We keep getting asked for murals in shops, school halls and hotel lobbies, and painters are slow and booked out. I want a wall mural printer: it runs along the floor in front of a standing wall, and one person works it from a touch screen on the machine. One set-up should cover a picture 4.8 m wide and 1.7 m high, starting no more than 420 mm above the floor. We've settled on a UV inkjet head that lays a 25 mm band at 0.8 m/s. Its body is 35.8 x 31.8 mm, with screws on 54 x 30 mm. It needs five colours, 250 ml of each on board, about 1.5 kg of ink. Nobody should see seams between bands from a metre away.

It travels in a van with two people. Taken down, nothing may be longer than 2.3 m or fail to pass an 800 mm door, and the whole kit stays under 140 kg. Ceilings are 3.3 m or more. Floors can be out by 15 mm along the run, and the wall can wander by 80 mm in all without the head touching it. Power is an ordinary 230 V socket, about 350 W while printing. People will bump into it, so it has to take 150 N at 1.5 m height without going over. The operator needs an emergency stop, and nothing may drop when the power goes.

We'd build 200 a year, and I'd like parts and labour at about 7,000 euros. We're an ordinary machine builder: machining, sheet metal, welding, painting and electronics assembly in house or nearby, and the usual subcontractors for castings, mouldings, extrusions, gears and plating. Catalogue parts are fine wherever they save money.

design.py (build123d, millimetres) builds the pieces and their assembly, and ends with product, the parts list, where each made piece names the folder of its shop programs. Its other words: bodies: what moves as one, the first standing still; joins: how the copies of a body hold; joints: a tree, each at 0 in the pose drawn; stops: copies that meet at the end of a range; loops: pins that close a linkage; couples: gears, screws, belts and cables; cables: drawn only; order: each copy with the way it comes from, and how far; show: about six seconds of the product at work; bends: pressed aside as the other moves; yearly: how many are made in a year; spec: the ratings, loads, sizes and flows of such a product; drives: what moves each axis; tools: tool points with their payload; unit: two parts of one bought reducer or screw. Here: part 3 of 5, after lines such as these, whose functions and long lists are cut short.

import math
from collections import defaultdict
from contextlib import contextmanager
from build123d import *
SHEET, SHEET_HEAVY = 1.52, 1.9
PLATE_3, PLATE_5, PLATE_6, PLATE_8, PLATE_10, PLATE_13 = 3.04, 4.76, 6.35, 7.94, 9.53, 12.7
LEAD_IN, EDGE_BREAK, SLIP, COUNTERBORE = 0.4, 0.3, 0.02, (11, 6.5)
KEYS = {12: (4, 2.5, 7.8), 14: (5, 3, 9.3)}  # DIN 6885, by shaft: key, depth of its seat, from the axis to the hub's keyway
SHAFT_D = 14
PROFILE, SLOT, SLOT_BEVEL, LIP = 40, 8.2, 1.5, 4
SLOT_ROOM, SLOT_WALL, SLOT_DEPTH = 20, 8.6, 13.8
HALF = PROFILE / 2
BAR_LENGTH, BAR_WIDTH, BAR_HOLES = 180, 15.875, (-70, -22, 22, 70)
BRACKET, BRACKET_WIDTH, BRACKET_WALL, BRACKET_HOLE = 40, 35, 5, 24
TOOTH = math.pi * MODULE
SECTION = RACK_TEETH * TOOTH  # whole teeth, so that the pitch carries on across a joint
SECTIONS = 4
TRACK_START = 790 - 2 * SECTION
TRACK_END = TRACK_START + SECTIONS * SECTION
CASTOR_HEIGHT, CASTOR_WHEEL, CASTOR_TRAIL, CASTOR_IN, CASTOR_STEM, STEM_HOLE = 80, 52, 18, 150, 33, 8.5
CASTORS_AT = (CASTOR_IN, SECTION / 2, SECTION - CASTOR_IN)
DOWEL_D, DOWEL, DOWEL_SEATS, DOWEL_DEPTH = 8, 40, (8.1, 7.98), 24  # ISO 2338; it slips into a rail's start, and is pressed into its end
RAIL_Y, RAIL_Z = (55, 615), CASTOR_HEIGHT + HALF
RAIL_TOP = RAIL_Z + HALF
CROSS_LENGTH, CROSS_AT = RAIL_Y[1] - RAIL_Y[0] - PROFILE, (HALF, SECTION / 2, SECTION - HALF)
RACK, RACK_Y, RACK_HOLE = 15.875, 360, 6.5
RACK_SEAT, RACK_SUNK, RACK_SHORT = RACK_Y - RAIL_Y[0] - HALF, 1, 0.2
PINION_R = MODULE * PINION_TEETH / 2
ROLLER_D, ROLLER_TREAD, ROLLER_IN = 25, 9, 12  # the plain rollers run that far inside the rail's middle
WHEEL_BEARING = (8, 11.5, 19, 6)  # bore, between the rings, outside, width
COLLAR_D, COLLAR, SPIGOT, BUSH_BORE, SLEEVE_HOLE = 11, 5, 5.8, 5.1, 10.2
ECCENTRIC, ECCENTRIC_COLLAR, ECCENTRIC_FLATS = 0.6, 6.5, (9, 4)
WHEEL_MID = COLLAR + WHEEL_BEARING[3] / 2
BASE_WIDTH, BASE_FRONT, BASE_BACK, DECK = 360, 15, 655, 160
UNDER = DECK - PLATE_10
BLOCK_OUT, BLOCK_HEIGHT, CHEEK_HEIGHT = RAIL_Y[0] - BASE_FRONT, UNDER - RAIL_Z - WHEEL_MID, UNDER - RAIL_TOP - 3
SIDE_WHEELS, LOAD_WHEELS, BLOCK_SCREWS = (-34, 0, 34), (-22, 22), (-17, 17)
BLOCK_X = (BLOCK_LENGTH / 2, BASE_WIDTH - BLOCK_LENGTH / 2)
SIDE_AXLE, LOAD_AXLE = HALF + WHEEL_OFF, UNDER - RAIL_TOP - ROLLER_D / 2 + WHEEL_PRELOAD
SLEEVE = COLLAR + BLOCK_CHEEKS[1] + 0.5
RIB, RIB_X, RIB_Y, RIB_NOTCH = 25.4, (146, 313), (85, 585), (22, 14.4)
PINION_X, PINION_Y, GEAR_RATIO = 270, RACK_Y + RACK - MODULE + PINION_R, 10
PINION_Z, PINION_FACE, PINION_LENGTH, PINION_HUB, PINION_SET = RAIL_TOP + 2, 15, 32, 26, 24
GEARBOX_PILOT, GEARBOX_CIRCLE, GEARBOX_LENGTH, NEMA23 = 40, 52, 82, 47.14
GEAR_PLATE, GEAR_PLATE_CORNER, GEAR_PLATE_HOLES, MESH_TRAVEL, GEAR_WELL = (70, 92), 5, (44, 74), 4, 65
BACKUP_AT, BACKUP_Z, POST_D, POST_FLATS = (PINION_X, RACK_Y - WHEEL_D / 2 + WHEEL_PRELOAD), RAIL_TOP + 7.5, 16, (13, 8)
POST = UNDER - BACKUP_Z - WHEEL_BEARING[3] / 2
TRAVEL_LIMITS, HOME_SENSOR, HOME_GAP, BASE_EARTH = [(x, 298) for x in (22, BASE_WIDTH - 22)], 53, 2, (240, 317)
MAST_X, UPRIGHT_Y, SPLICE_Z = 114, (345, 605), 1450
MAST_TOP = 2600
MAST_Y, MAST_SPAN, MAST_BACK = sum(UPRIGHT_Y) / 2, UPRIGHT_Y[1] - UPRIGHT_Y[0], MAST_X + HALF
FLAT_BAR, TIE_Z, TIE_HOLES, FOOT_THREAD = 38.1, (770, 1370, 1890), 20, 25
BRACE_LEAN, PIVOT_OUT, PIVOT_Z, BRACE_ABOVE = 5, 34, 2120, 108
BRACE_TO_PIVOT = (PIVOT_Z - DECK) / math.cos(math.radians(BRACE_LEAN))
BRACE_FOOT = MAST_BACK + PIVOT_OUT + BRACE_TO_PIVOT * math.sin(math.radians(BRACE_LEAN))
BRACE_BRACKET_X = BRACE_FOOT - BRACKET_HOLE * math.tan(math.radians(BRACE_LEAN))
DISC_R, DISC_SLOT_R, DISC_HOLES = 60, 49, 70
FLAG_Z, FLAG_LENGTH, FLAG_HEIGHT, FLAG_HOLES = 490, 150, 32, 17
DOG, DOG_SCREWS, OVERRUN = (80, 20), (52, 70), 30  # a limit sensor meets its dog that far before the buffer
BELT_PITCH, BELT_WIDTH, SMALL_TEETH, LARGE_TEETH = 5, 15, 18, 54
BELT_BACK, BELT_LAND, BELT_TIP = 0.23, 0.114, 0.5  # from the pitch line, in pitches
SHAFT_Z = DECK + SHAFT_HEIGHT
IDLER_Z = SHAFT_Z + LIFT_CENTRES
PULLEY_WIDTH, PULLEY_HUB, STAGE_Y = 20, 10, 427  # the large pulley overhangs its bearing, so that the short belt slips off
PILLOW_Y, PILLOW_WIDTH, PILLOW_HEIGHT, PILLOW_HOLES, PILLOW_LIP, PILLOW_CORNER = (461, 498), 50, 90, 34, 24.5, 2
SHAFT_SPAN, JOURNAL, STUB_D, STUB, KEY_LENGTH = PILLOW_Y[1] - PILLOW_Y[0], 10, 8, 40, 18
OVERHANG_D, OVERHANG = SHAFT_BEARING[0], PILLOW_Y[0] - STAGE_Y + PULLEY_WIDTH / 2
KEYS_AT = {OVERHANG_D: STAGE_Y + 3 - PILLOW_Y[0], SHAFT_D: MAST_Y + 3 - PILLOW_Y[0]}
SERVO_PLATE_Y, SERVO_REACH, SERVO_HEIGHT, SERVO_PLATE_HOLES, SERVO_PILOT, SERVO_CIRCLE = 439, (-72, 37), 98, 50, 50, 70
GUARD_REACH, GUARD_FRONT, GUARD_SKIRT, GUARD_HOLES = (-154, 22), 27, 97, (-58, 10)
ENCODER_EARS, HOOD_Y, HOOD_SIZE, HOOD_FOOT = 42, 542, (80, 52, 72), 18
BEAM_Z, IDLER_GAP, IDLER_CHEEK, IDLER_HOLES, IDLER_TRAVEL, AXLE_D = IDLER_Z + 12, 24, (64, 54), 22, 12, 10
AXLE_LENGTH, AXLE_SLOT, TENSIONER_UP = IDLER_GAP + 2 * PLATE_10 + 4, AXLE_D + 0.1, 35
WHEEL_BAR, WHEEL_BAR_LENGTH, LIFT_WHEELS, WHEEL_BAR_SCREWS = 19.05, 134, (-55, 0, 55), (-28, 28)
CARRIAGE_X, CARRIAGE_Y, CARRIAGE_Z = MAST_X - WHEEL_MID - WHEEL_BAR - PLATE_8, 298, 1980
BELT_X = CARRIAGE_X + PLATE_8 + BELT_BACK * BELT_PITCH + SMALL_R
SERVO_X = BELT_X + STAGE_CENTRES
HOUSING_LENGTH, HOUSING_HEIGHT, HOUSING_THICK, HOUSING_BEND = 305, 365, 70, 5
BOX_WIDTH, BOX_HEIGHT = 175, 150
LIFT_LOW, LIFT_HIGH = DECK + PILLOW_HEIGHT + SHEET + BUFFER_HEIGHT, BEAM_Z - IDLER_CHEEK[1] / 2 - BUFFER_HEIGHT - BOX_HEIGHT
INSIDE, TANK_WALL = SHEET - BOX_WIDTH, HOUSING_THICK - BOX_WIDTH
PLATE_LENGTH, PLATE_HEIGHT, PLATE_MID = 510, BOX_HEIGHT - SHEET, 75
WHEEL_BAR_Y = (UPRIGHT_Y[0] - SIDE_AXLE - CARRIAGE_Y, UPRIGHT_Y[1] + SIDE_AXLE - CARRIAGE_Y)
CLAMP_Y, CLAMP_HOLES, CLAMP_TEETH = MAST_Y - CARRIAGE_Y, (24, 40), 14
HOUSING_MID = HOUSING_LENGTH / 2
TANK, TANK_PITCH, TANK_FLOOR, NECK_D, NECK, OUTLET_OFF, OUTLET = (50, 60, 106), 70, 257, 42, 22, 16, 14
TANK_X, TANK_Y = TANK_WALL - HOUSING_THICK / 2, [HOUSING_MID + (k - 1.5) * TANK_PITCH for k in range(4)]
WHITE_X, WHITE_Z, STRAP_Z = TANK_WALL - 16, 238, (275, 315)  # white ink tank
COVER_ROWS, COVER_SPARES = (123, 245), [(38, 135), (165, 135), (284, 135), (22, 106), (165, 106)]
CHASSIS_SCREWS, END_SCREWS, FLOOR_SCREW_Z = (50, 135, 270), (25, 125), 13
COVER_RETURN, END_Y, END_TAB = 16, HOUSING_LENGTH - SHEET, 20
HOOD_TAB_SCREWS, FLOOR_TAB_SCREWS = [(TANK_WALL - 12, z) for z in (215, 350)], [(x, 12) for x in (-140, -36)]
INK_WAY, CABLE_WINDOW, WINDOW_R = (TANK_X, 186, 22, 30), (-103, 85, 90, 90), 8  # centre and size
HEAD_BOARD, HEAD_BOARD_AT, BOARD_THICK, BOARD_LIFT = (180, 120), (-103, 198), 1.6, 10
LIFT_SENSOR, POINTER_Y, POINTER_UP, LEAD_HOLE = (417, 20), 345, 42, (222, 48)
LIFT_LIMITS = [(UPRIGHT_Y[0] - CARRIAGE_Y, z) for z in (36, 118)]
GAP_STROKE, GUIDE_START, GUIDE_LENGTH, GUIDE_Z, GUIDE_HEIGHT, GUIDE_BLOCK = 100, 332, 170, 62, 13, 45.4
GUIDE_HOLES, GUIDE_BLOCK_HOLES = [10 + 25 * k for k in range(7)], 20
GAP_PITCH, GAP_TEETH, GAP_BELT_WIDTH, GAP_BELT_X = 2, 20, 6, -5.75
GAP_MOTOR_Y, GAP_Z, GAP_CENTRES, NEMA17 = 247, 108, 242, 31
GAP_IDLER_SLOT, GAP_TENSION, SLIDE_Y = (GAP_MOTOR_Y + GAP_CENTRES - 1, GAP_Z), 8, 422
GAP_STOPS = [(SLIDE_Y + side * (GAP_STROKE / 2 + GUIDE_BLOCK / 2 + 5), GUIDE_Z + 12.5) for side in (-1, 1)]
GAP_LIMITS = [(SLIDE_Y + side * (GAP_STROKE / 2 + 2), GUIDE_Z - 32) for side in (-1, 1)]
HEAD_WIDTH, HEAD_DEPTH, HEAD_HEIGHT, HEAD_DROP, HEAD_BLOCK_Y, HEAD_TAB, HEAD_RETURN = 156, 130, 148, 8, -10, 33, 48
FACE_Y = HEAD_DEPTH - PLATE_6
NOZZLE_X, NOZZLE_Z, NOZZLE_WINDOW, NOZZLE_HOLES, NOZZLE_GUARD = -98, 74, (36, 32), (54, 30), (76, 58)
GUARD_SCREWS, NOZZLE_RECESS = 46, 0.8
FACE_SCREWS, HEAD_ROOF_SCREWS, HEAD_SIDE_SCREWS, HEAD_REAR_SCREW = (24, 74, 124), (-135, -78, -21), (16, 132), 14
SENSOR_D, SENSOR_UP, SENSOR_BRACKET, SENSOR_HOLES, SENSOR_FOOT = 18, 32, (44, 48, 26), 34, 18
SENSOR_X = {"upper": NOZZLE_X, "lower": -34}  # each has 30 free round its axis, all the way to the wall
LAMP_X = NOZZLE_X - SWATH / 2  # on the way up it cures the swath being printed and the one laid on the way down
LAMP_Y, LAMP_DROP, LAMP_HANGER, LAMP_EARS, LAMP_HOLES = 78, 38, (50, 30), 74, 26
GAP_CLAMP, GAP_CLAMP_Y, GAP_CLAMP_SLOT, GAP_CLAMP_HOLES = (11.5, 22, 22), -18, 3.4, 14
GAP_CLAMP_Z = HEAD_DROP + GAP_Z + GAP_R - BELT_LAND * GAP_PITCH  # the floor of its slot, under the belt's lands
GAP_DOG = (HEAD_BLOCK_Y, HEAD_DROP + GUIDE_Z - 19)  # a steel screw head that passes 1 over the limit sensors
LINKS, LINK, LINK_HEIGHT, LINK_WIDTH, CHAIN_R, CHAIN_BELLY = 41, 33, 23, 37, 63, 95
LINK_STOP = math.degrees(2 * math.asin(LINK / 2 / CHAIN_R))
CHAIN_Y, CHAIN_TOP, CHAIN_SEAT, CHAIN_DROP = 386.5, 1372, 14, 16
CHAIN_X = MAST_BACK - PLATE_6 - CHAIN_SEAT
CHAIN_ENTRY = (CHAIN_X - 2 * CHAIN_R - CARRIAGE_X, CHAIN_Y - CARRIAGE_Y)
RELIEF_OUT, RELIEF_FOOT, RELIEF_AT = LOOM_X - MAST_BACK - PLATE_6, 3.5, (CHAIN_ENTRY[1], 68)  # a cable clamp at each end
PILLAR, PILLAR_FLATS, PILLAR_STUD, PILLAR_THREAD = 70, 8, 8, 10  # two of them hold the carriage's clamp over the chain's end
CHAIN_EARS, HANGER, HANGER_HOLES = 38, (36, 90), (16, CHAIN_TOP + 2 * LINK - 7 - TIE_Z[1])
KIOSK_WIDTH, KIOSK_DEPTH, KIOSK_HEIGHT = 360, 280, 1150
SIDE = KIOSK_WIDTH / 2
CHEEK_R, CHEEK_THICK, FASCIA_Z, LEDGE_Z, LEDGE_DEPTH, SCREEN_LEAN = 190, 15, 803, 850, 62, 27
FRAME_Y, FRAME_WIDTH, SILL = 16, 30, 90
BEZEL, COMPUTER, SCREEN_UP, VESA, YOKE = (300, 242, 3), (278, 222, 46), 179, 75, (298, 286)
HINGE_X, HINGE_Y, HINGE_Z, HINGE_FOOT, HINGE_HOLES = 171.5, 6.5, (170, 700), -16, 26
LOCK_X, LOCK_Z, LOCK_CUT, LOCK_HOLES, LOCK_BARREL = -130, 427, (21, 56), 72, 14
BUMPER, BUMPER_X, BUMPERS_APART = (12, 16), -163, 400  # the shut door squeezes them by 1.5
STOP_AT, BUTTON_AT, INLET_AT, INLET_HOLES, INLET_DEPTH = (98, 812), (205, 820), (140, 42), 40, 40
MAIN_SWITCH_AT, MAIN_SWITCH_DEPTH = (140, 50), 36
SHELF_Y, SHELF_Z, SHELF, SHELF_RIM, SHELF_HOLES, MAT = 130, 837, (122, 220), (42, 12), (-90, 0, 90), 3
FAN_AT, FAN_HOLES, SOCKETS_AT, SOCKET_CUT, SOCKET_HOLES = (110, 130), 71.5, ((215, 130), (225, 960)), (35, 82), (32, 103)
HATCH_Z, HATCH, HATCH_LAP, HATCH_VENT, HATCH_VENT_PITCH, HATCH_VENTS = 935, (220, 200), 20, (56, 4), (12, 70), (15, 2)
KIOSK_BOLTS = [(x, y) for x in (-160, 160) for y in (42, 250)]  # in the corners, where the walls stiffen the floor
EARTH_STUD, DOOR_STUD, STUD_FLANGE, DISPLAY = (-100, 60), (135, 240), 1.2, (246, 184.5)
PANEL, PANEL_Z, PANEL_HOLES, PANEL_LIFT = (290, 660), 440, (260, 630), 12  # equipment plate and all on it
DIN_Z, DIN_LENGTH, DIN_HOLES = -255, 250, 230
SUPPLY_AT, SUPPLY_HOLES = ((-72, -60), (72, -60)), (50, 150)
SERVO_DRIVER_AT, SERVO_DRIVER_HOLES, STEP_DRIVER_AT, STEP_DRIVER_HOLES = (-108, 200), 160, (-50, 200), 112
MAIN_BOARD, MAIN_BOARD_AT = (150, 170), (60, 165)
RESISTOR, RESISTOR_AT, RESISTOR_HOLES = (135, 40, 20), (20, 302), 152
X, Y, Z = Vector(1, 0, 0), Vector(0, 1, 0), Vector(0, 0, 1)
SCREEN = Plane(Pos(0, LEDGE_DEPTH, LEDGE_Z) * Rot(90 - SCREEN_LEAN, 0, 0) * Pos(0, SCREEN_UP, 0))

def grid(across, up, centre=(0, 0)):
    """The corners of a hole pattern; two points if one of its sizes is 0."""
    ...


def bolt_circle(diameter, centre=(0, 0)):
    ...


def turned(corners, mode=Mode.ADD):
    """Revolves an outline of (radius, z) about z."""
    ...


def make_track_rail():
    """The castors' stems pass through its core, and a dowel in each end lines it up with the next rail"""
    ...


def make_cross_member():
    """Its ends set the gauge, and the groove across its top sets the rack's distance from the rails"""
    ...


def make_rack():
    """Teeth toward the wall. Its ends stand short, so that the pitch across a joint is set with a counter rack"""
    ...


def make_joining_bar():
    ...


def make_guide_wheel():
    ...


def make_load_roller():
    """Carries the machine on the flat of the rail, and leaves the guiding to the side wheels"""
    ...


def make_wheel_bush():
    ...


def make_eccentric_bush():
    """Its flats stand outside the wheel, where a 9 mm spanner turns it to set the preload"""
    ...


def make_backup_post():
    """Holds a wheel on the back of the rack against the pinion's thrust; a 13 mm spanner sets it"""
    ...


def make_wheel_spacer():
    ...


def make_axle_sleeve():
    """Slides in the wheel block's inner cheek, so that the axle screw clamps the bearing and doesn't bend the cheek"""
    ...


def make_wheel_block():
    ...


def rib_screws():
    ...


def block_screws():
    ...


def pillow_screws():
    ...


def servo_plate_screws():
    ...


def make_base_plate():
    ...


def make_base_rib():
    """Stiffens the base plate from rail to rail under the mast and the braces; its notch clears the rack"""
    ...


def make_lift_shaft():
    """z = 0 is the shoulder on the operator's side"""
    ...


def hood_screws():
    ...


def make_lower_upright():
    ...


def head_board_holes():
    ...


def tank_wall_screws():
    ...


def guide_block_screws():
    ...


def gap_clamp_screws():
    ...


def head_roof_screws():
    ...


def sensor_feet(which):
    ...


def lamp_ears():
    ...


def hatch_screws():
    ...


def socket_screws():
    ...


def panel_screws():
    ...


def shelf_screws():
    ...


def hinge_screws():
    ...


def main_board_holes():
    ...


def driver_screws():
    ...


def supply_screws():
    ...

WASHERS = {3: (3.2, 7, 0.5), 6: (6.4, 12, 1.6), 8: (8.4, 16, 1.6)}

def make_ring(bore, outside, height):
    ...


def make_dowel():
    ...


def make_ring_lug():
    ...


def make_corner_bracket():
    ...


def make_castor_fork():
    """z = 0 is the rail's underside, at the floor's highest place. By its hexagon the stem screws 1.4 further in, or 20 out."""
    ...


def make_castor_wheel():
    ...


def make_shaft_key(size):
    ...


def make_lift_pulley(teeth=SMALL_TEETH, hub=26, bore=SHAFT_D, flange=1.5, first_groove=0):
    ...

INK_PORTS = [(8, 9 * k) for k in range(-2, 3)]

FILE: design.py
def make_door_bumper():
    across, height = BUMPER
    with BuildPart() as bumper:
        turned([(0, 0), (across / 2, 0), (across / 2 - 1, height, 1), (0, height)])
    return bumper.part


def make_mouse():
    with BuildPart() as mouse:
        with BuildSketch():
            Ellipse(30, 52)
        with BuildSketch(Plane.XY.offset(18)):
            Ellipse(28, 48)
        with BuildSketch(Plane.XY.offset(33)), Locations((0, -8)):
            Ellipse(11, 18)
        loft()
    return mouse.part


# ================================================================ where each copy goes, in the order of assembly
PLACES, BODIES, SCREWS = defaultdict(list), defaultdict(list), {}
JOINS, JOINTS, COUPLES, ORDER = [], [], [], []
BENCH = [("track", Vector(), ORDER)]  # the body, the datum and the steps of what is being built


def at(point, z=Z, x=None):
    """A place with the piece's z and x along these directions."""
    return Plane(Vector(point), x or (Y if abs(z.X) > 0.9 else X), z).location


def on(axis, level, points):
    """Sketch points, lifted onto a face."""
    return [Vector({"x": (level, u, v), "y": (u, level, v), "z": (u, v, level)}[axis]) for u, v in points]


def copy_of(piece, place, body=None):
    own, datum, _ = BENCH[-1]
    PLACES[piece].append(Pos(datum) * place)
    name = f"{piece}-{len(PLACES[piece])}"
    BODIES[body or own].append(name)
    return name


def step(names, *moves):
    """One step of assembly. moves lead from the place outward, or name how a belt or strap is laid in place."""
    entry = {"put": names}
    if moves and isinstance(moves[0], str):
        entry["in_place"] = moves[0]
    elif len(moves) == 1:
        entry.update({"from": list(moves[0].normalized()), "travel": moves[0].length})
    elif moves:
        entry["path"] = [list(move) for move in moves]
    BENCH[-1][2].append(entry)
    return names


def fit(piece, place, *moves, body=None):
    return step([copy_of(piece, place, body)], *moves)[0]


def fit_all(piece, places, *moves, body=None):
    return step([copy_of(piece, place, body) for place in places], *moves)


def fit_unit(parts, place, *moves):
    """The parts of one bought unit, each with its body."""
    return step([copy_of(piece, place, body) for piece, body in parts.items()], *moves)


@contextmanager
def group(name, *moves, body=None, datum=None):
    """What is built aside and then put in as one."""
    own, origin, steps = BENCH[-1]
    BENCH.append((body or own, origin if datum is None else Vector(datum), []))
    yield
    steps.append({"group": name, "steps": BENCH.pop()[2]})
    step(["@" + name], *moves)


@contextmanager
def working_on(body, datum=(0, 0, 0)):
    BENCH.append((body, Vector(datum), BENCH[-1][2]))
    yield
    BENCH.pop()


def join(names, other, how):
    JOINS.extend([name, other, how] for name in ([names] if isinstance(names, str) else names))


def hinge(name, point, axis, on_body=None, **more):
    own, datum, _ = BENCH[-1]
    JOINTS.append({"name": name, "type": "hinge", "on": on_body or own, "moves": name, "at": list(datum + Vector(point)), "axis": list(axis), **more})


def screws(kind, size, length, points, way, *moves, body=None, called=None):
    piece = f"{called or kind} screw M{size}x{length}"
    SCREWS[piece] = (kind, size, length)
    return fit_all(piece, [at(point, way) for point in points], *(moves or [way * (length + 25)]), body=body)


def washers(size, points, way, *moves):
    """Returns the points on top of them."""
    fit_all(f"Washer M{size}", [at(point, way) for point in points], *(moves or [way * 20]))
    return [point + way * WASHERS[size][2] for point in points]


def clinch_nuts(sheet, size, points, way):
    join(fit_all(f"Clinch nut M{size}", [at(point, way) for point in points], way * 20), sheet, "press")


def fit_profile(piece, place, length, *moves):
    """A profile, with its slot nuts slid in from the end. Returns its name and a function that adds those nuts."""
    axis = Plane(place).z_dir
    with group(f"{piece.lower()} {len(PLACES[piece]) + 1}", *moves):
        name = fit(piece, place)
        nuts = step([], axis * (length + 20))
    return name, lambda size, points, way: nuts.extend(copy_of(f"Slot nut M{size}", at(point, way, axis)) for point in points)


def slot_screws(add_nuts, points, way, grip, length, size=6, kind="Button"):
    """Screws through a piece of that thickness into slot nuts; points lie on the profile's face."""
    add_nuts(size, points, way)
    return screws(kind, size, length, [point + way * grip for point in points], way)


def lock_bars(places, way):
    points = [(place * Pos(x, 0, LIP - SLOT_DEPTH + 10)).position for place in places for x in BAR_HOLES]
    screws("Set", 6, 10, points, way)


def fit_wheel(seat, axle, along, joint, rail, move, bush="Wheel bush", piece="Guide wheel"):
    """A wheel with its bearing and bush, over the tapped hole at seat."""
    name, width = f"wheel {len(PLACES['Wheel bearing outer']) + 1}", WHEEL_BEARING[3]
    place = at(seat - along * ECCENTRIC * (bush != "Wheel bush"), axle, along)
    bearing = place * Pos(0, 0, POST if bush == "Backup post" else COLLAR)
    if bush == "Eccentric bush":
        fit("Wheel spacer", at(seat, axle), move)
    with group(name, move):
        tyre = fit(piece, bearing * Pos(0, 0, width / 2), body=name)
        _, outer = fit_unit({"Wheel bearing inner": None, "Wheel bearing outer": name}, bearing, axle * 20)
        if bush == "Eccentric bush":
            fit(bush, at(bearing.position + axle * (width + ECCENTRIC_COLLAR), -axle, along), axle * 20)
        else:
            fit(bush, place, axle * -20)
    join(outer, tyre, "press")
    join(outer, tyre, "snap")
    hinge(name, bearing.position + axle * width / 2, axle)
    COUPLES.append({"follows": name, "drive": joint, "between": [tyre, rail], "friction": True})


def fit_wheel_row(seats, axle, along, joint, rail, eccentric):
    for seat in seats:
        fit_wheel(seat, axle, along, joint, rail, axle * 20, "Eccentric bush" if eccentric else "Wheel bush")
    grip = COLLAR + WHEEL_BEARING[3] + ECCENTRIC_COLLAR * eccentric
    screws("Button", 5, 25 if eccentric else 20, [seat + axle * grip for seat in seats], axle)


def build_track_section(start, dowelled):
    members = []
    near = fit_profile("Track rail", at((start, RAIL_Y[0], RAIL_Z), X), SECTION)
    for x in CROSS_AT:
        members.append(fit_profile("Cross member", at((start + x, RAIL_Y[0] + HALF, RAIL_Z), Y), CROSS_LENGTH, Y * 50)[1])
    far = fit_profile("Track rail", at((start, RAIL_Y[1], RAIL_Z), X), SECTION, Y * 50)
    for (name, rail), y, inward in zip((near, far), RAIL_Y, (Y, -Y)):
        if dowelled:
            join(fit("Dowel 8x40", at((start + SECTION - DOWEL / 2, y, RAIL_Z), X), X * DOWEL), name, "press")
        for member, x, along in zip(members, CROSS_AT, (X, X, -X)):
            corner = Vector(start + x, y, RAIL_Z) + (inward + along) * HALF
            fit("Corner bracket", at(corner, inward, along), Z * 50)
            slot_screws(rail, [corner + along * BRACKET_HOLE], inward, BRACKET_WALL, 16)
            slot_screws(member, [corner + inward * BRACKET_HOLE], along, BRACKET_WALL, 16)
        stems = [Vector(start + x, y, CASTOR_HEIGHT) for x in CASTORS_AT]
        rail(8, stems, -Z)
        for stem in stems:
            axle = stem + Vector(CASTOR_TRAIL, 0, CASTOR_WHEEL / 2 - CASTOR_HEIGHT)
            with group(f"castor {len(PLACES['Castor fork']) + 1}", Z * -50):
                step([copy_of("Castor fork", at(stem)), copy_of("Castor wheel", at(axle, Y))])
                fit("Thin nut M8", at(stem - Z * WASHERS[8][2], -Z), Z * 50)
                washers(8, [stem], -Z, Z * 50)  # carries the jam nut across the slot's bevelled mouth
    fit("Rack", at((start, RACK_Y, RAIL_TOP - RACK_SUNK)), Z * 30)
    for member, x in zip(members, CROSS_AT):
        slot_screws(member, [Vector(start + x, RACK_Y + RACK_HOLE, RAIL_TOP)], Z, RACK - RACK_SUNK, 25, 5)
    return members


def build_track():
    """The sections are carried one by one, and are always joined in the same order."""
    sections = []
    for k in range(SECTIONS):
        start = TRACK_START + k * SECTION
        bars = [at((start, y, CASTOR_HEIGHT + LIP), -Z) for y in RAIL_Y]
        if k:
            fit_all("Joining bar", bars, X * BAR_LENGTH)
        with group(f"track section {k + 1}", *[X * BAR_LENGTH] * bool(k)):
            sections.append(build_track_section(start, k < SECTIONS - 1))
        if k:
            lock_bars(bars, -Z)
    return sections[0][0], sections[-1][-1]


def close_track(end_members):
    """At each end, a flag on the cross member and a buffer on a bracket on both rails"""
    for end, inward, member in zip((TRACK_START, TRACK_END), (X, -X), end_members):
        flag = Vector(end, TRAVEL_LIMITS[0][1], RAIL_TOP) + inward * HALF
        fit("Home flag", at(flag, Z, inward), Z * 20)
        slot_screws(member, on("z", RAIL_TOP, grid(0, FLAG_HOLES, (flag.X, flag.Y))), Z, PLATE_3, 12)
        corners = [Vector(end, y, RAIL_TOP) + inward * BRACKET for y in RAIL_Y]
        feet, studs = [corner - inward * BRACKET_HOLE for corner in corners], [corner + Z * BRACKET_HOLE for corner in corners]
        fit_all("Slot nut M6", [at(foot) for foot in feet], inward * -BRACKET)
        fit_all("Corner bracket", [at(corner, Z, -inward) for corner in corners], Z * 30)
        screws("Button", 6, 16, [foot + Z * BRACKET_WALL for foot in feet], Z)
        fit_all("Buffer", [at(stud, inward) for stud in studs], inward * 30)
        fit_all("Lock nut M6", [at(stud - inward * BRACKET_WALL, -inward) for stud in studs], inward * -40)


def build_wheel_block(x, y, inward, rail):
    place = at((x, y, UNDER), Z, inward.cross(Z))
    spot = lambda *point: (place * Pos(point)).position
    fit("Wheel block", place)
    for u in LOAD_WHEELS:
        fit_wheel(spot(u, ROLLER_IN - WHEEL_MID, -LOAD_AXLE), inward, X, "travel", rail, Z * -45, piece="Load roller")
    bearings = [spot(u, ROLLER_IN + WHEEL_BEARING[3] / 2, -LOAD_AXLE) for u in LOAD_WHEELS]
    fit_all("Axle sleeve", [at(point, inward) for point in bearings], inward * 20)
    screws("Button", 5, 30, [point + inward * SLEEVE for point in bearings], inward)
    fit_wheel_row([spot(u, -SIDE_AXLE, -BLOCK_HEIGHT) for u in SIDE_WHEELS], -Z, X, "travel", rail, y == RAIL_Y[1])


def build_lift_drive():
    hub = PULLEY_WIDTH / 2 + PULLEY_HUB / 2
    axis = lambda y: Vector(BELT_X, y, SHAFT_Z)

    def fit_pulley(piece, y, bore, move):
        key, depth, _ = KEYS[bore]
        fit(f"Shaft key {key}x{key}", at(axis(PILLOW_Y[0] + KEYS_AT[bore]) + Z * (bore / 2 - depth), Y, Z), Z * 15, body="lift shaft")
        fit(piece, at(axis(y), Y, Z), move, body="lift shaft")
        screws("Set", 5, 6, [axis(y + hub) + X * (bore / 2 + 6)], X, body="lift shaft")

    with group("lift shaft", Z * 100):
        shaft = fit("Lift shaft", at(axis(PILLOW_Y[0]), Y, Z), body="lift shaft")
        fit_pulley("Small pulley", MAST_Y, SHAFT_D, Y * 100)
        for y, way in zip(PILLOW_Y, (-Y, Y)):
            inner, outer = fit_unit({"Shaft bearing inner": "lift shaft", "Shaft bearing outer": None}, at(axis(y), way), way * 60)
            join(inner, shaft, "press")
            join(outer, fit("Bearing block", at(axis(y), Z, way.cross(Z)), way * 60), "press")
        fit_pulley("Large pulley", STAGE_Y, OVERHANG_D, Y * -60)
        back = PILLOW_Y[1] + PLATE_13
        fit_unit({"Encoder case": None, "Encoder hub": "lift shaft"}, at(axis(back), Y, -X), Y * 50)
        screws("Button", 3, 8, on("y", back + 1, grid(ENCODER_EARS, 0, (BELT_X, SHAFT_Z))), Y)
        screws("Set", 3, 5, [axis(back + 32) + Z * (STUB_D / 2 + 5)], Z, body="lift shaft")
    screws("Cap", 6, 20, on("z", UNDER, pillow_screws()), -Z)
    hinge("lift shaft", axis(MAST_Y), Y)
    fit("Pulley guard", at((BELT_X, sum(PILLOW_Y) / 2, DECK + PILLOW_HEIGHT)), Z * 100)
    tops = on("z", DECK + PILLOW_HEIGHT + SHEET, pillow_screws())
    screws("Button", 6, 12, tops[2:], Z)
    fit_all("Buffer", [at(point) for point in tops[:2]], Z * 30)

    axis = lambda y: Vector(SERVO_X, y, SHAFT_Z)
    flange = SERVO_PLATE_Y + PLATE_13
    with group("lift servo", Z * 100):
        fit_unit({"Lift servo": None, "Lift rotor": "lift rotor"}, at(axis(flange), -Y))
        fit("Small pulley", at(axis(STAGE_Y), Y), Y * -40, body="lift rotor")
        screws("Set", 5, 6, [axis(STAGE_Y + hub) - Z * (SHAFT_D / 2 + 6)], -Z, body="lift rotor")
        fit("Servo plate", at(axis(SERVO_PLATE_Y)), Y * -50)
        screws("Cap", 5, 20, on("y", flange + 8, bolt_circle(SERVO_CIRCLE, (SERVO_X, SHAFT_Z))), Y, Y * 170)
    screws("Cap", 6, 20, washers(6, on("z", UNDER, servo_plate_screws()), -Z), -Z)
    hinge("lift rotor", axis(flange), Y)
    fit("Stage belt", at((BELT_X, STAGE_Y, SHAFT_Z), Y), "wound")  # slipped over both pulleys with the servo plate loose
    top = DECK + SERVO_HEIGHT
    fit("Drive cover", at((SERVO_X, SERVO_PLATE_Y, top)), Z * 100)
    screws("Button", 4, 8, [Vector(SERVO_X + x, SERVO_PLATE_Y + PLATE_13 / 2, top + SHEET) for x in GUARD_HOLES], Z)
    fit("Encoder cover", at((BELT_X, HOOD_Y, DECK)), Z * 100)
    screws("Button", 4, 10, [Vector(BELT_X + x, HOOD_Y + y, DECK + SHEET) for x, y in hood_screws()], Z)


def build_base():
    fit("Base plate", at((0, 0, DECK)))
    for y, inward, rail in zip(RAIL_Y, (Y, -Y), ("Track rail-3", "Track rail-4")):
        for x in BLOCK_X:
            with group(f"wheel block {len(PLACES['Wheel block']) + 1}", Z * -30):
                build_wheel_block(x, y, inward, rail)
    fit_all("Base rib", [at((x, 0, UNDER), Z, Y) for x in RIB_X], Z * -30)
    screws("Sunk", 5, 20, on("z", DECK, block_screws() + rib_screws()), Z)
    fit_wheel(Vector(*BACKUP_AT, UNDER), -Z, X, "travel", "Rack-2", Z * -20, "Backup post")
    screws("Button", 5, 35, [Vector(*BACKUP_AT, UNDER - POST - WHEEL_BEARING[3])], -Z)
    fit("Ring lug", at((*BASE_EARTH, DECK), Z, -Y), Z * 20)
    screws("Button", 5, 10, [Vector(*BASE_EARTH, DECK + 1)], Z)
    uprights = []
    for y in UPRIGHT_Y:
        uprights.append(fit_profile("Lower upright", at((MAST_X, y, DECK)), SPLICE_Z - DECK, Z * 30)[1])
        screws("Cap", 8, 30, [Vector(MAST_X, y, UNDER)], -Z)
        fit("Corner bracket", at((MAST_BACK, y, DECK)), Z * 30)
        screws("Button", 6, 14, [Vector(MAST_BACK + BRACKET_HOLE, y, DECK + BRACKET_WALL)], Z)
        slot_screws(uprights[-1], [Vector(MAST_BACK, y, DECK + BRACKET_HOLE)], X, BRACKET_WALL, 16)
    build_lift_drive()
    return uprights


def build_travel_drive():
    centre, seat = (PINION_X, PINION_Y), DECK + PLATE_6
    axis = lambda z: Vector(*centre, z)
    key = (-Y).rotate(Axis.Z, -math.degrees((PINION_X - TRACK_START) % TOOTH / PINION_R))  # a tooth stands in a gap of the rack
    with group("travel drive", Z * 100):
        fit_unit({"Gearbox case": None, "Gearbox sun": "travel rotor"}, at(axis(seat), -Z)).append(copy_of("Gearbox carrier",
            at(axis(seat), -Z, key), "pinion"))
        fit("Gearbox plate", at(axis(DECK)), Z * -50)
        screws("Cap", 5, 16, on("z", DECK, bolt_circle(GEARBOX_CIRCLE, centre)), -Z)
        fit("Pinion", at(axis(PINION_Z), Z, key), Z * -40, body="pinion")
        side = Z.cross(key)
        SCREWS["Set screw M5x6"] = ("Set", 5, 6)
        fit("Set screw M5x6", at(axis(PINION_Z + PINION_SET) + side * (SHAFT_D / 2 + 6), side, Z), side * 30, body="pinion")
    screws("Button", 6, 16, on("z", seat, grid(*GEAR_PLATE_HOLES, centre)), Z)
    fit_unit({"Travel motor": None, "Travel rotor": "travel rotor"}, at(axis(seat + GEARBOX_LENGTH), -Z), Z * 40)
    screws("Cap", 4, 12, on("z", seat + GEARBOX_LENGTH + 5, grid(NEMA23, NEMA23, centre)), Z, Z * 110)
    fit_all("Home sensor", [at(point, -Z) for point in on("z", TRAVEL_SENSOR_Z, TRAVEL_LIMITS)], Z * 60)
    fit_all("Sensor nut M12", [at(point) for point in on("z", DECK, TRAVEL_LIMITS)], Z * 40)
    hinge("pinion", axis(seat), Z)
    hinge("travel rotor", axis(seat + GEARBOX_LENGTH), Z)


def fit_across(piece, z, thickness, length, uprights):
    """A flat bar on the backs of both uprights."""
    fit(piece, at((MAST_BACK, MAST_Y, z), X), X * 20)
    for upright, y in zip(uprights, UPRIGHT_Y):
        slot_screws(upright, on("x", MAST_BACK, grid(0, TIE_HOLES, (y, z))), X, thickness, length)


def fit_dog(upright, stop, outward):
    """stop is the height of its sensor with the carriage on the buffer."""
    edge = Vector(MAST_X - HALF, UPRIGHT_Y[0], stop) - outward * OVERRUN
    fit("Limit dog", at(edge, -X, outward), X * -20)
    slot_screws(upright, [edge + outward * z for z in DOG_SCREWS], -X, PLATE_5, 16, 5, "Sunk")


def build_mast(lower):
    fit_dog(lower[0], LIFT_LOW + LIFT_LIMITS[0][1], -Z)
    for z in TIE_Z[:2]:
        fit_across("Cross tie", z, PLATE_6, 16, lower)
    fit("Home flag", at((MAST_BACK, UPRIGHT_Y[1], FLAG_Z), X), X * 20)
    slot_screws(lower[1], on("x", MAST_BACK, grid(0, FLAG_HOLES, (UPRIGHT_Y[1], FLAG_Z))), X, PLATE_3, 12)
    fit("Chain hanger", at((MAST_BACK - PLATE_6, CHAIN_Y, TIE_Z[1]), X), X * -60)
    fit("Cable clamp", at((MAST_BACK + PLATE_6, CHAIN_Y, TIE_Z[1]), X), X * 30)
    screws("Button", 5, 16, on("x", MAST_BACK + PLATE_6 + RELIEF_FOOT, grid(0, TIE_HOLES, (CHAIN_Y, TIE_Z[1]))), X)
    bars = [(at(Vector(MAST_X, y, SPLICE_Z) + way * (HALF - LIP), way, Z), way) for y, inward in zip(UPRIGHT_Y, (Y, -Y)) for way in (-X, inward)]
    fit_all("Joining bar", [place for place, _ in bars], Z * BAR_LENGTH)
    upper = [fit_profile("Upper upright", at((MAST_X, y, SPLICE_Z)), MAST_TOP - SPLICE_Z, Z * BAR_LENGTH)[1] for y in UPRIGHT_Y]
    for place, way in bars:
        lock_bars([place], way)
    fit_across("Cross tie", TIE_Z[2], PLATE_6, 16, upper)
    return upper


def build_mast_top(upper):
    fit_dog(upper[0], LIFT_HIGH + LIFT_LIMITS[1][1], Z)
    fit_across("Top beam", BEAM_Z, PLATE_10, 20, upper)
    axle, span = at((BELT_X, MAST_Y, IDLER_Z), Y, Z), IDLER_GAP + PLATE_10
    with group("idler", X * -80):
        fit_unit({"Idler hub": None, "Idler wheel": "idler"}, axle)
        fit("Idler axle", axle, Y * 60)
        for side in (-1, 1):
            fit("Idler bracket", at((MAST_BACK, MAST_Y + side * span / 2, BEAM_Z)), Y * side * 30)
        for seat in on("z", BEAM_Z + IDLER_CHEEK[1] / 2, grid(0, span, (BELT_X, MAST_Y))):
            with group(f"tension screw {len(PLACES['Lock nut M4']) + 1}", Z * 60):
                screws("Hex", 4, 80, [seat + Z * TENSIONER_UP], Z)
                fit("Lock nut M4", at(seat), Z * -60)
    screws("Button", 5, 20, on("x", MAST_BACK + PLATE_10, grid(span, IDLER_HOLES, (MAST_Y, BEAM_Z))), X)
    hinge("idler", axle.position, Y)
    fit_all("Buffer", [at(point, -Z) for point in on("z", BEAM_Z - IDLER_CHEEK[1] / 2, grid(0, span, (CARRIAGE_X, MAST_Y)))], Z * -30)
    fit("Lift belt", at((BELT_X, MAST_Y, SHAFT_Z), Y, Z), "threaded")
    with working_on("carriage", CARRIAGE):
        lands = PLATE_8 + (BELT_BACK + BELT_LAND) * BELT_PITCH
        fit("Lift belt clamp", at((lands, CLAMP_Y, PLATE_MID), X), X * 4, Y * -40, X * 60)
        screws("Cap", 4, 16, on("x", lands + 6, grid(*CLAMP_HOLES, (CLAMP_Y, PLATE_MID))), X)


def build_braces(upper):
    up = Z.rotate(Axis.Y, -BRACE_LEAN)
    for upright, y, inward in zip(upper, UPRIGHT_Y, (Y, -Y)):
        corner = Vector(MAST_BACK, y, PIVOT_Z) - inward * HALF
        fit("Hinge disc", at(corner, X.cross(inward)), X * 30)
        slot_screws(upright, on("x", MAST_BACK, grid(0, DISC_HOLES, (y, PIVOT_Z))), X, PLATE_3, 12)
        brace = fit_profile("Brace", at((BRACE_FOOT, y, DECK), up, Y.cross(up)), BRACE_TO_PIVOT + BRACE_ABOVE, X * 150)[1]
        slot_screws(brace, [corner + X * PIVOT_OUT + up * (k * DISC_SLOT_R) for k in (-1, 0, 1)], -inward, PLATE_3, 12)
        foot = Vector(BRACE_BRACKET_X, y, DECK) + inward * HALF
        fit("Corner bracket", at(foot, Z, inward), X * 60)
        screws("Button", 6, 14, [foot + inward * BRACKET_HOLE + Z * BRACKET_WALL], Z)
        slot_screws(brace, [foot + Z * BRACKET_HOLE], inward, BRACKET_WALL, 16)


def fit_board(piece, place, points, way):
    fit(piece, place, way * 30)
    screws("Button", 3, 6, [point + way * BOARD_THICK for point in points], way)


def build_gap_slide():
    motor, idler = Vector(0, GAP_MOTOR_Y, GAP_Z), Vector(0, GAP_MOTOR_Y + GAP_CENTRES, GAP_Z)
    fit("Guide rail", at((0, GUIDE_START, GUIDE_Z), -X), X * -30)
    screws("Cap", 3, 10, [Vector(-3.5, GUIDE_START + y, GUIDE_Z) for y in GUIDE_HOLES], -X)
    fit("Guide block", at((0, SLIDE_Y, GUIDE_Z), -X), Y * GUIDE_LENGTH, body="head")
    screws("Cap", 6, 8, washers(6, on("x", 0, GAP_STOPS), -X), -X, called="Stop")  # their tips end inside the plate, clear of the wheel bar
    fit_all("Gap limit switch", [at(point, -X, -Y) for point in on("x", 0, GAP_LIMITS)], X * -30)
    screws("Button", 3, 16, on("x", -8, GAP_LIMITS), -X)
    fit_unit({"Gap motor": None, "Gap rotor": "gap rotor"}, at(motor + X * PLATE_8, -X, -Y), X * 40)
    screws("Button", 3, 12, on("x", 0, grid(NEMA17, NEMA17, (GAP_MOTOR_Y, GAP_Z))), -X)
    fit("Gap pulley", at(motor + X * GAP_BELT_X, -X, -Y), X * -30, body="gap rotor")
    screws("Set", 3, 5, [motor + Vector(GAP_BELT_X - 7.25, 0, 7)], Z, body="gap rotor")
    fit_unit({"Gap idler hub": None, "Gap idler wheel": "gap idler"}, at(idler + X * GAP_BELT_X, -X), X * -30)
    screws("Button", 3, 25, [idler + X * (GAP_BELT_X - 4.75)], -X)
    fit("Lock nut M3", at(idler + X * PLATE_8, X), X * 20)
    fit("Gap belt", at(motor + X * GAP_BELT_X, X), "wound")  # slipped over both wheels with the idler loose
    hinge("gap rotor", motor, -X)
    hinge("gap idler", idler + X * GAP_BELT_X, -X)


def build_head_box():
    with group("slide plate", X * -40):
        fit("Slide plate", Pos())
        fit("Gap belt clamp", at((0, GAP_CLAMP_Y, GAP_CLAMP_Z)), X * 20)
        screws("Button", 3, 16, on("x", -PLATE_6, gap_clamp_screws()), -X)
        screws("Cap", 4, 6, on("x", 0, [GAP_DOG]), X)
    screws("Cap", 3, 10, washers(3, on("x", -PLATE_6, guide_block_screws()), -X), -X)
    belt = Vector(GUIDE_HEIGHT + GAP_BELT_X, GAP_CLAMP_Y, GAP_CLAMP_Z + (BELT_LAND + BELT_BACK) * GAP_PITCH)
    fit("Gap belt pad", at(belt), Y * -30)
    screws("Set", 4, 12, [belt + Z * (SHEET_HEAVY + 12)], Z)
    with group("print head", Y * 100):
        fit("Face plate", Pos())
        head = fit("Print head", at((NOZZLE_X, FACE_Y, NOZZLE_Z), Y), Y * -30)
        fit("Nozzle guard", at((NOZZLE_X, HEAD_DEPTH, NOZZLE_Z), Y), Y * 20)
        screws("Sunk", 3, 8, on("y", HEAD_DEPTH + PLATE_3, grid(0, GUARD_SCREWS, (NOZZLE_X, NOZZLE_Z))), Y)
        screws("Button", 3, 8, on("y", FACE_Y - 3, grid(*NOZZLE_HOLES, (NOZZLE_X, NOZZLE_Z))), -Y)
        # Each damper is primed with a syringe and pushed onto its port by hand, where its O-ring grips and seals
        join(fit_all("Ink damper", [at((NOZZLE_X + x, FACE_Y - 30, NOZZLE_Z + z), Y) for x, z in INK_PORTS], Y * -30), head, "press")
    screws("Sunk", 3, 12, on("y", HEAD_DEPTH, [(-PLATE_6 / 2, z) for z in FACE_SCREWS]), Y)
    with group("head cover", X * -180):
        cover = fit("Head cover", Pos())
        clinch_nuts(cover, 3, on("z", SHEET, sensor_feet("lower") + lamp_ears()), Z)
        clinch_nuts(cover, 3, on("z", HEAD_HEIGHT - SHEET, sensor_feet("upper")), -Z)
        for which, z, way in (("upper", HEAD_HEIGHT, Z), ("lower", 0, -Z)):
            fit("Sensor bracket", at((SENSOR_X[which], 0, z), way, Y.cross(way)), way * 20)
            screws("Button", 3, 8, on("z", z + way.Z * PLATE_3, sensor_feet(which)), way)
            centre = Vector(SENSOR_X[which], 0, z) + way * SENSOR_UP
            with group(f"wall sensor {len(PLACES['Wall sensor']) + 1}", Y * -30):
                fit("Wall sensor", at(centre, Y))
                fit("Sensor nut M18", at(centre, -Y), Y * 30)
            fit("Sensor nut M18", at(centre + Y * PLATE_3, Y), Y * 30)
        with group("lamp", Z * -30):
            fit("UV lamp", at((LAMP_X, LAMP_Y, -LAMP_DROP)))
            fit("Lamp hanger", at((LAMP_X, LAMP_Y, 0)), Z * 20)
            screws("Button", 3, 8, on("z", SHEET - LAMP_DROP, grid(LAMP_HOLES, 0, (LAMP_X, LAMP_Y))), Z, Z * 60)
        screws("Button", 3, 6, on("z", -SHEET, lamp_ears()), -Z)
    screws("Button", 3, 8, on("z", HEAD_HEIGHT, head_roof_screws()), Z)
    screws("Button", 3, 8, on("z", 0, head_roof_screws()), -Z)
    screws("Button", 3, 8, on("x", -HEAD_WIDTH, [(FACE_Y + PLATE_6 / 2, z) for z in HEAD_SIDE_SCREWS]), -X)

def build_carriage():
    fit("Carriage plate", Pos())
    for y, upright in zip(WHEEL_BAR_Y, ("Upper upright-1", "Upper upright-2")):
        fit("Wheel bar", at((PLATE_8, y, PLATE_MID), X, Z), X * 30)
        screws("Cap", 6, 20, [Vector(PLATE_8 + WHEEL_BAR - COUNTERBORE[1], y, PLATE_MID + z) for z in WHEEL_BAR_SCREWS], X)
        fit_wheel_row([Vector(PLATE_8 + WHEEL_BAR, y, PLATE_MID + z) for z in LIFT_WHEELS], X, Z, "lift", upright, y == WHEEL_BAR_Y[1])
    fit_all("Clamp pillar", [at(point, -X) for point in on("x", 0, grid(0, TIE_HOLES, RELIEF_AT))], X * -30)
    fit("Cable clamp", at((-PILLAR, *RELIEF_AT), -X), X * -30)
    screws("Button", 5, 10, on("x", -PILLAR - RELIEF_FOOT, grid(0, TIE_HOLES, RELIEF_AT)), -X)
    fit("Home sensor", at((MAST_BACK - HOME_GAP - CARRIAGE_X, *LIFT_SENSOR), X), X * 30)
    fit("Sensor nut M12", at((PLATE_8, *LIFT_SENSOR), X), X * 60)
    fit_all("Home sensor", [at(point, X) for point in on("x", MAST_X - HALF - PLATE_5 - HOME_GAP - CARRIAGE_X, LIFT_LIMITS)], X * -30)
    fit_all("Sensor nut M12", [at(point, -X) for point in on("x", 0, LIFT_LIMITS)], X * -60)
    build_gap_slide()
    with working_on("head", HEAD):
        build_head_box()
    with group("carriage floor", Z * -40):
        floor = fit("Carriage floor", Pos())
        join(fit_all("Standoff M3x10", [at(point) for point in on("z", 0, head_board_holes())], Z * -20), floor, "press")
        clinch_nuts(floor, 4, on("y", END_Y - SHEET, FLOOR_TAB_SCREWS), -Y)
        fit_board("Head board", at((*HEAD_BOARD_AT, BOARD_LIFT), Z, Y), on("z", BOARD_LIFT, head_board_holes()), Z)
        fit("Chain flange", at((*CHAIN_ENTRY, -CHAIN_DROP), -X, Z), Z * -20)
        screws("Button", 4, 12, on("z", 12 - CHAIN_DROP, grid(CHAIN_EARS, 0, CHAIN_ENTRY)), -Z)
        fit_all("Lock nut M4", [at(point) for point in on("z", SHEET, grid(CHAIN_EARS, 0, CHAIN_ENTRY))], Z * 20)
    screws("Button", 4, 8, [Vector(-SHEET, y, FLOOR_SCREW_Z) for y in CHASSIS_SCREWS], -X)
    with group("carriage deck", Z * 50):
        deck = fit("Carriage deck", Pos())
        clinch_nuts(deck, 4, [Vector(INSIDE + SHEET, y, COVER_ROWS[0]) for y in TANK_Y], X)
        clinch_nuts(deck, 4, on("z", PLATE_HEIGHT, tank_wall_screws()), -Z)
        join(fit("Drip pad", at((TANK_X, HOUSING_MID, BOX_HEIGHT)), Z * 20), deck, "glue")
    screws("Button", 4, 10, [Vector(PLATE_8 / 2, y, BOX_HEIGHT) for y in CHASSIS_SCREWS], Z)
    fit("Laser pointer", at((PLATE_8 / 2, POINTER_Y, PLATE_HEIGHT)), Z * 20)
    with group("tanks", Z * 30):
        shelf = fit("Tank shelf", Pos())
        clinch_nuts(shelf, 4, [Vector(INSIDE + SHEET, y, COVER_ROWS[1]) for y in TANK_Y], X)
        clinch_nuts(shelf, 4, [Vector(TANK_WALL - 2 * SHEET, y, COVER_ROWS[1]) for y in TANK_Y[::3]], -X)
        fit_all("Ink tank", [at((TANK_X, y, TANK_FLOOR)) for y in TANK_Y], Z * 30)
        with group("tank hood", Z * 30, X * 100):
            clinch_nuts(fit("Tank hood", Pos()), 4, on("y", END_Y - SHEET, HOOD_TAB_SCREWS), -Y)
        screws("Button", 4, 8, [Vector(TANK_WALL, y, COVER_ROWS[1]) for y in TANK_Y[::3]], X)
    screws("Button", 4, 8, on("z", BOX_HEIGHT + SHEET, tank_wall_screws()), Z)
    white = Vector(WHITE_X, HOUSING_LENGTH + TANK[1] / 2, 0)
    fit("Carriage end", Pos(), X * -200)
    screws("Button", 4, 8, on("y", HOUSING_LENGTH, HOOD_TAB_SCREWS + FLOOR_TAB_SCREWS), Y)
    for piece, (x, z, *_) in (("Window grommet", CABLE_WINDOW), ("Tube grommet", INK_WAY)):
        fit(piece, at((x, END_Y, z), Y), Y * 20)
    tank = fit("White tank", at(white + Z * WHITE_Z), Y * 40)
    join(fit_all("Tank strap", [at(white + Z * z) for z in STRAP_Z], "tied"), tank, "tie")
    fit("Carriage cover", Pos(), X * -200)
    screws("Button", 4, 8, [Vector(-BOX_WIDTH, y, z) for y in TANK_Y for z in COVER_ROWS], -X, called="Cover")
    screws("Button", 3, 8, [Vector(PLATE_8 / 2, 0, z) for z in END_SCREWS], -Y)
    necks = [Vector(TANK_X, y, TANK_FLOOR) for y in TANK_Y] + [white + Z * WHITE_Z]
    fit_all("Tank cap", [at(neck + Z * (TANK[2] + NECK)) for neck in necks], Z * 30)


def hanging_chain(lift):
    """The chain's pins and the bend at each, in degrees: a straight fall, a loop, and a run that leans in to the carriage."""
    length, end = LINKS * LINK, Vector(CHAIN_X - 2 * CHAIN_R, CHAIN_Y, CARRIAGE_Z + lift - CHAIN_DROP)
    radius = CHAIN_R + (CHAIN_BELLY - CHAIN_R) * min(1 + lift / (CARRIAGE_Z - LIFT_LOW), 1)
    fall, lean = length / 4, 0
    for _ in range(25):
        rise = length - fall - math.pi * radius
        past = [(k + 0.5) * LINK - fall for k in range(LINKS)]
        headings = [min(max(s / radius, 0), math.pi) + lean * math.sqrt(max(s - math.pi * radius, 0) / rise) for s in past]
        fall += (CHAIN_TOP - LINK * sum(map(math.cos, headings)) - end.Z) / 2
        lean += 1.4 * (end.X - CHAIN_X + LINK * sum(map(math.sin, headings))) / max(rise, length / 4)
    pins = [Vector(CHAIN_X, CHAIN_Y, CHAIN_TOP)]
    for heading in headings:
        pins.append(pins[-1] - Vector(math.sin(heading), 0, math.cos(heading)) * LINK)
    return pins, [math.degrees(b - a) for a, b in zip([0] + headings, headings)]


def build_chain():
    fit("Chain anchor", at((CHAIN_X, CHAIN_Y, CHAIN_TOP + 2 * LINK), X, -Z), X * -60)
    screws("Button", 4, 10, on("x", CHAIN_X + 9, grid(HANGER_HOLES[0], 0, (CHAIN_Y, TIE_Z[1] + HANGER_HOLES[1]))), -X)
    fit("Chain link", at((CHAIN_X, CHAIN_Y, CHAIN_TOP + LINK), X, -Z), "opened")
    for k, bend in enumerate(CHAIN_BENDS):
        along = (CHAIN_PINS[k + 1] - CHAIN_PINS[k]).normalized()
        fit("Chain link", at(CHAIN_PINS[k], along.cross(Y), along), "opened", body=f"link {k + 1}")
        hinge(f"link {k + 1}", CHAIN_PINS[k], Y, f"link {k}" if k else "base", range=[-4 - bend, LINK_STOP - bend], limp=True)


def weld_kiosk():
    wall, back = SIDE - SHEET, KIOSK_DEPTH - SHEET
    shell = fit("Kiosk shell", Pos())
    clinch_nuts(shell, 3, on("x", -wall, grid(INLET_HOLES, 0, INLET_AT)), X)
    clinch_nuts(shell, 4, on("x", wall, socket_screws()), -X)
    clinch_nuts(shell, 5, on("x", wall, shelf_screws()), -X)
    clinch_nuts(shell, 4, on("y", back, hatch_screws()), -Y)
    join(fit_all("Standoff M5x12", [at(point, -Y) for point in on("y", KIOSK_DEPTH, panel_screws())], Y * 20), shell, "press")
    join(fit("Earth stud M5x12", at((EARTH_STUD[0], KIOSK_DEPTH, EARTH_STUD[1]), -Y), Y * 20), shell, "press")
    join(fit("Kiosk floor", Pos(), Z * -120), shell, "weld")
    cheeks = []
    for side in (-1, 1):
        strip = fit("Cheek strip", Pos(side * (SIDE - CHEEK_THICK / 2), 0, 0), X * -side * 60)
        cheeks.append(fit("Inner cheek", Pos(side * (SIDE - CHEEK_THICK + SHEET / 2), 0, 0), X * -side * 60))
        join([shell, cheeks[-1]], strip, "weld")  # TIG, ground flush
    join([shell, *cheeks], fit("Screen desk", Pos(), Y * -300), "weld")


def build_equipment_plate():
    front = KIOSK_DEPTH - PANEL_LIFT - SHEET_HEAVY
    spots = lambda points, out=0: [Vector(u, front - out, PANEL_Z + v) for u, v in points]
    place = lambda point, out=0: at(spots([point], out)[0], -Y)
    plate = fit("Equipment plate", place((0, 0)))
    join(fit_all("Standoff M3x10", [place(point, -SHEET_HEAVY) for point in main_board_holes()], Y * 20), plate, "press")
    clinch_nuts(plate, 4, spots(driver_screws() + grid(DIN_HOLES, 0, (0, DIN_Z)), -SHEET_HEAVY), Y)
    for piece, point in zip(("Supply 24 V", "Supply 48 V"), SUPPLY_AT):
        unit = fit(piece, place(point), Y * -30)
        join(fit("Terminal cover", place(point), Y * -30), unit, "clamp")
    screws("Button", 4, 6, spots(supply_screws(), -SHEET_HEAVY), Y)
    fit("Braking resistor", place(RESISTOR_AT), Y * -50)
    fit("Servo driver", place(SERVO_DRIVER_AT), Y * -50)
    fit("Stepper driver", place(STEP_DRIVER_AT), Y * -150)
    screws("Button", 4, 8, spots(driver_screws(), 3), -Y)
    lift = BOARD_LIFT - SHEET_HEAVY
    fit_board("Main board", place(MAIN_BOARD_AT, lift), spots(main_board_holes(), lift), -Y)
    rail = fit("DIN rail", place((0, DIN_Z)), Y * -40)
    screws("Button", 4, 6, spots(grid(DIN_HOLES, 0, (0, DIN_Z)), 1), -Y)  # before the safety relay, which covers one of them
    for piece, x in DIN_DEVICES.items():
        join(fit(piece, place((x, DIN_Z)), X * DIN_LENGTH), rail, "clamp")


def build_door():
    door = fit("Door", Pos())
    for z in HINGE_Z:
        leaf, _ = fit_unit({"Hinge leaf": None, "Hinge hook": "base"}, at((HINGE_X, HINGE_Y, z)), Y * 30)
        join(leaf, door, "weld")
    join(fit("Weld stud M5x10", at((DOOR_STUD[0], SHEET, DOOR_STUD[1]), Y), Y * 20), door, "weld")
    fit("Ring lug", at((DOOR_STUD[0], SHEET + STUD_FLANGE, DOOR_STUD[1]), Y), Y * 20)
    fit("Nut M5", at((DOOR_STUD[0], SHEET + STUD_FLANGE + 1, DOOR_STUD[1]), Y), Y * 20)
    barrel = Vector(LOCK_X, 0, LOCK_Z + LOCK_BARREL)
    step([copy_of("Lock case", at((LOCK_X, 0, LOCK_Z), -Y)), copy_of("Lock barrel", at(barrel, -Y), "lock")], Y * -40)
    screws("Button", 4, 6, on("y", SHEET, grid(0, LOCK_HOLES, (LOCK_X, LOCK_Z))), Y)
    fit("Lock tongue", at(barrel + Y * (FRAME_Y + SHEET), -Y), Y * 20, body="lock")
    screws("Button", 4, 8, [barrel + Y * (FRAME_Y + SHEET + 3)], Y, body="lock")
    hinge("door", (HINGE_X, HINGE_Y, sum(HINGE_Z) / 2), Z, "base", range=[0, 103], after={"lock": 90}, holds_by="hand")
    hinge("lock", barrel + Y * 8, Y, range=[0, 90], holds_by=["Lock barrel-1", "Lock case-1"])


def build_kiosk():
    wall, back = SIDE - SHEET, KIOSK_DEPTH - SHEET
    with group("kiosk weldment"):
        weld_kiosk()
    over_sill, under_desk = (Y * -30, Z * SILL, Y * -KIOSK_DEPTH), (X * 80, Z * -100, Y * -KIOSK_DEPTH)
    fit("Ring lug", at((EARTH_STUD[0], back, EARTH_STUD[1]), -Y), *over_sill)
    fit("Nut M5", at((EARTH_STUD[0], back - 1, EARTH_STUD[1]), -Y), *over_sill)

    out = SCREEN.z_dir
    join(*fit_unit({"Panel computer": None, "Touch glass": None}, SCREEN.location, out * 200), "glue")
    for v in (VESA / 2, -VESA / 2):
        behind = lambda apart, depth: [SCREEN.from_local_coords((u, v, -depth)) for u, _ in grid(apart, 0)]
        with group(f"screen yoke {len(PLACES['Screen yoke']) + 1}", out * -46, Z * -400, Y * -320):
            fit("Screen yoke", at(behind(0, COMPUTER[2])[0], -out))
            for head, nut in zip(behind(YOKE[1], SHEET + 60), behind(YOKE[1], COMPUTER[2] + PLATE_6)):
                with group(f"jack screw {len(PLACES['Nut M6']) + 1}", out * -70):
                    screws("Hex", 6, 60, [head], -out)
                    fit("Nut M6", at(nut, -out), out * 70)
        screws("Button", 4, 12, behind(VESA, COMPUTER[2] + PLATE_6), -out)
    stop = at((-SIDE, *STOP_AT), -X, (Y + Z * 0.6).normalized())
    fit("Stop guard", stop, X * -20)
    fit_unit({"Stop switch": None, "Stop button": None}, stop, X * -90)
    fit("Panel nut M22", at((-wall, *STOP_AT), X), *under_desk)
    fit("Power button", at((-SIDE, *BUTTON_AT), -X), X * -40)
    fit("Panel nut M16", at((-wall, *BUTTON_AT), X), *under_desk)
    fit("Main switch", at((SIDE, *MAIN_SWITCH_AT), X), X * 60)
    fit("Panel nut M22", at((wall, *MAIN_SWITCH_AT), -X), X * -60, *over_sill[1:])
    fit("Mains inlet", at((-SIDE, *INLET_AT), -X, -Y), X * -60)
    screws("Button", 3, 8, on("x", -SIDE - 3, grid(INLET_HOLES, 0, INLET_AT)), -X)
    fit("Fan", at((wall, *FAN_AT), -X), X * -60, Z * 30, Y * -200)
    fit("Fan guard", at((SIDE, *FAN_AT), X), X * 20)
    screws("Button", 4, 10, on("x", SIDE + 1.6, grid(FAN_HOLES, FAN_HOLES, FAN_AT)), X)
    sockets = [at(point, X) for point in on("x", SIDE, SOCKETS_AT)]
    sockets_fitted = fit_all("Multipole socket", sockets, X * 30)
    screws("Button", 4, 10, on("x", SIDE + 4, socket_screws()), X)
    for socket, place in zip(sockets_fitted, sockets):
        join(socket, fit("Multipole plug", place, X * 50), "clamp")
    shelf = fit("Side shelf", at((SIDE, SHELF_Y, SHELF_Z)), X * 30)
    screws("Button", 5, 10, on("x", SIDE + SHEET, shelf_screws()), X)
    mat = fit("Shelf mat", at((SIDE + SHELF[0] / 2 + 2, SHELF_Y, SHELF_Z)), Z * 20)
    join(mat, shelf, "glue")
    join(fit("Mouse", at((SIDE + SHELF[0] - 36, SHELF_Y + 10, SHELF_Z + MAT)), Z * 20), mat, "rests")
    with group("equipment plate", Y * -320):
        build_equipment_plate()
    screws("Button", 5, 10, on("y", KIOSK_DEPTH - PANEL_LIFT - SHEET_HEAVY, panel_screws()), -Y, Y * -300)
    join(fit_all("Door bumper", [at(point, -Y) for point in on("y", FRAME_Y, grid(0, BUMPERS_APART, (BUMPER_X, LOCK_Z)))], Y * -20),
         "Kiosk shell-1", "glue")
    fit("Service hatch", at((0, KIOSK_DEPTH, HATCH_Z), Y), Y * 20)
    screws("Button", 4, 8, on("y", KIOSK_DEPTH + SHEET, hatch_screws()), Y)


def build_printer():
    """Axle screws, set screws and all screws on the carriage and the drives go in with medium thread locker"""
    end_members = build_track()
    with working_on("base"):
        with group("base", X * (TRACK_END + 50)):
            lower = build_base()
        with working_on("track"):
            close_track(end_members)
        build_travel_drive()
        upper = build_mast(lower)
        with group("carriage", Z * (MAST_TOP - CARRIAGE_Z + 100), body="carriage", datum=CARRIAGE):
            build_carriage()
        build_mast_top(upper)
        build_chain()
        build_braces(upper)
        with group("kiosk", Y * -300, datum=KIOSK):
            build_kiosk()
    with working_on("base", KIOSK):
        for bolts, inward in ((KIOSK_BOLTS[:2], X), (KIOSK_BOLTS[2:], -X)):
            for bolt in on("z", PLATE_3, bolts):
                screws("Button", 8, 12, [bolt], Z, Z * 20, inward * 60 + Y * (60 - bolt.Y), Z * SILL, Y * -100)
        with group("door", X * 14, Y * -60, body="door"):
            build_door()
        screws("Button", 4, 8, on("y", FRAME_Y + SHEET, hinge_screws()), Y)  # fitted with the door open


CARRIAGE, KIOSK = Vector(CARRIAGE_X, CARRIAGE_Y, CARRIAGE_Z), Vector(SIDE, 0, DECK)
HEAD = CARRIAGE + Vector(-GUIDE_HEIGHT, SLIDE_Y - HEAD_BLOCK_Y, -HEAD_DROP)
TRAVEL_SENSOR_Z = RAIL_TOP + PLATE_3 + HOME_GAP
DIN_DEVICES = {"Safety relay": -114, "Breaker": -84, "Contactor": -36, "Earth terminals": 10, "Plus terminals": 46, "Minus terminals": 82}
CHAIN_PINS, CHAIN_BENDS = hanging_chain(0)
build_printer()


def copies(piece, shape):
    return [place * shape for place in PLACES[piece]]


if __name__ == "__main__":
    assembly = Compound(children=[
        *copies("Track rail", make_track_rail()),  # Track rail
        *copies("Cross member", make_cross_member()),  # Cross member
        *copies("Dowel 8x40", make_dowel()),  # Dowel 8x40
        *copies("Corner bracket", make_corner_bracket()),  # Corner bracket
        *copies("Castor fork", make_castor_fork()),  # Castor fork
        *copies("Castor wheel", make_castor_wheel()),  # Castor wheel
        *copies("Rack", make_rack()),  # Rack
        *copies("Joining bar", make_joining_bar()),  # Joining bar
        *copies("Base plate", make_base_plate()),  # Base plate
        *copies("Base rib", make_base_rib()),  # Base rib
        *copies("Wheel block", make_wheel_block()),  # Wheel block
        *copies("Guide wheel", make_guide_wheel()),  # Guide wheel
        *copies("Load roller", make_load_roller()),  # Load roller
        *copies("Wheel bearing inner", make_ring(*WHEEL_BEARING[:2], WHEEL_BEARING[3])),  # Wheel bearing inner
        *copies("Wheel bearing outer", make_ring(*WHEEL_BEARING[1:])),  # Wheel bearing outer
        *copies("Wheel bush", make_wheel_bush()),  # Wheel bush
        *copies("Axle sleeve", make_axle_sleeve()),  # Axle sleeve
        *copies("Wheel spacer", make_wheel_spacer()),  # Wheel spacer
        *copies("Eccentric bush", make_eccentric_bush()),  # Eccentric bush
        *copies("Backup post", make_backup_post()),  # Backup post
        *copies("Ring lug", make_ring_lug()),  # Ring lug
        *copies("Lower upright", make_lower_upright()),  # Lower upright
        *copies("Lift shaft", make_lift_shaft()),  # Lift shaft
        *copies("Shaft key 5x5", make_shaft_key(5)),  # Shaft key 5x5
        *copies("Small pulley", make_lift_pulley()),  # Small pulley
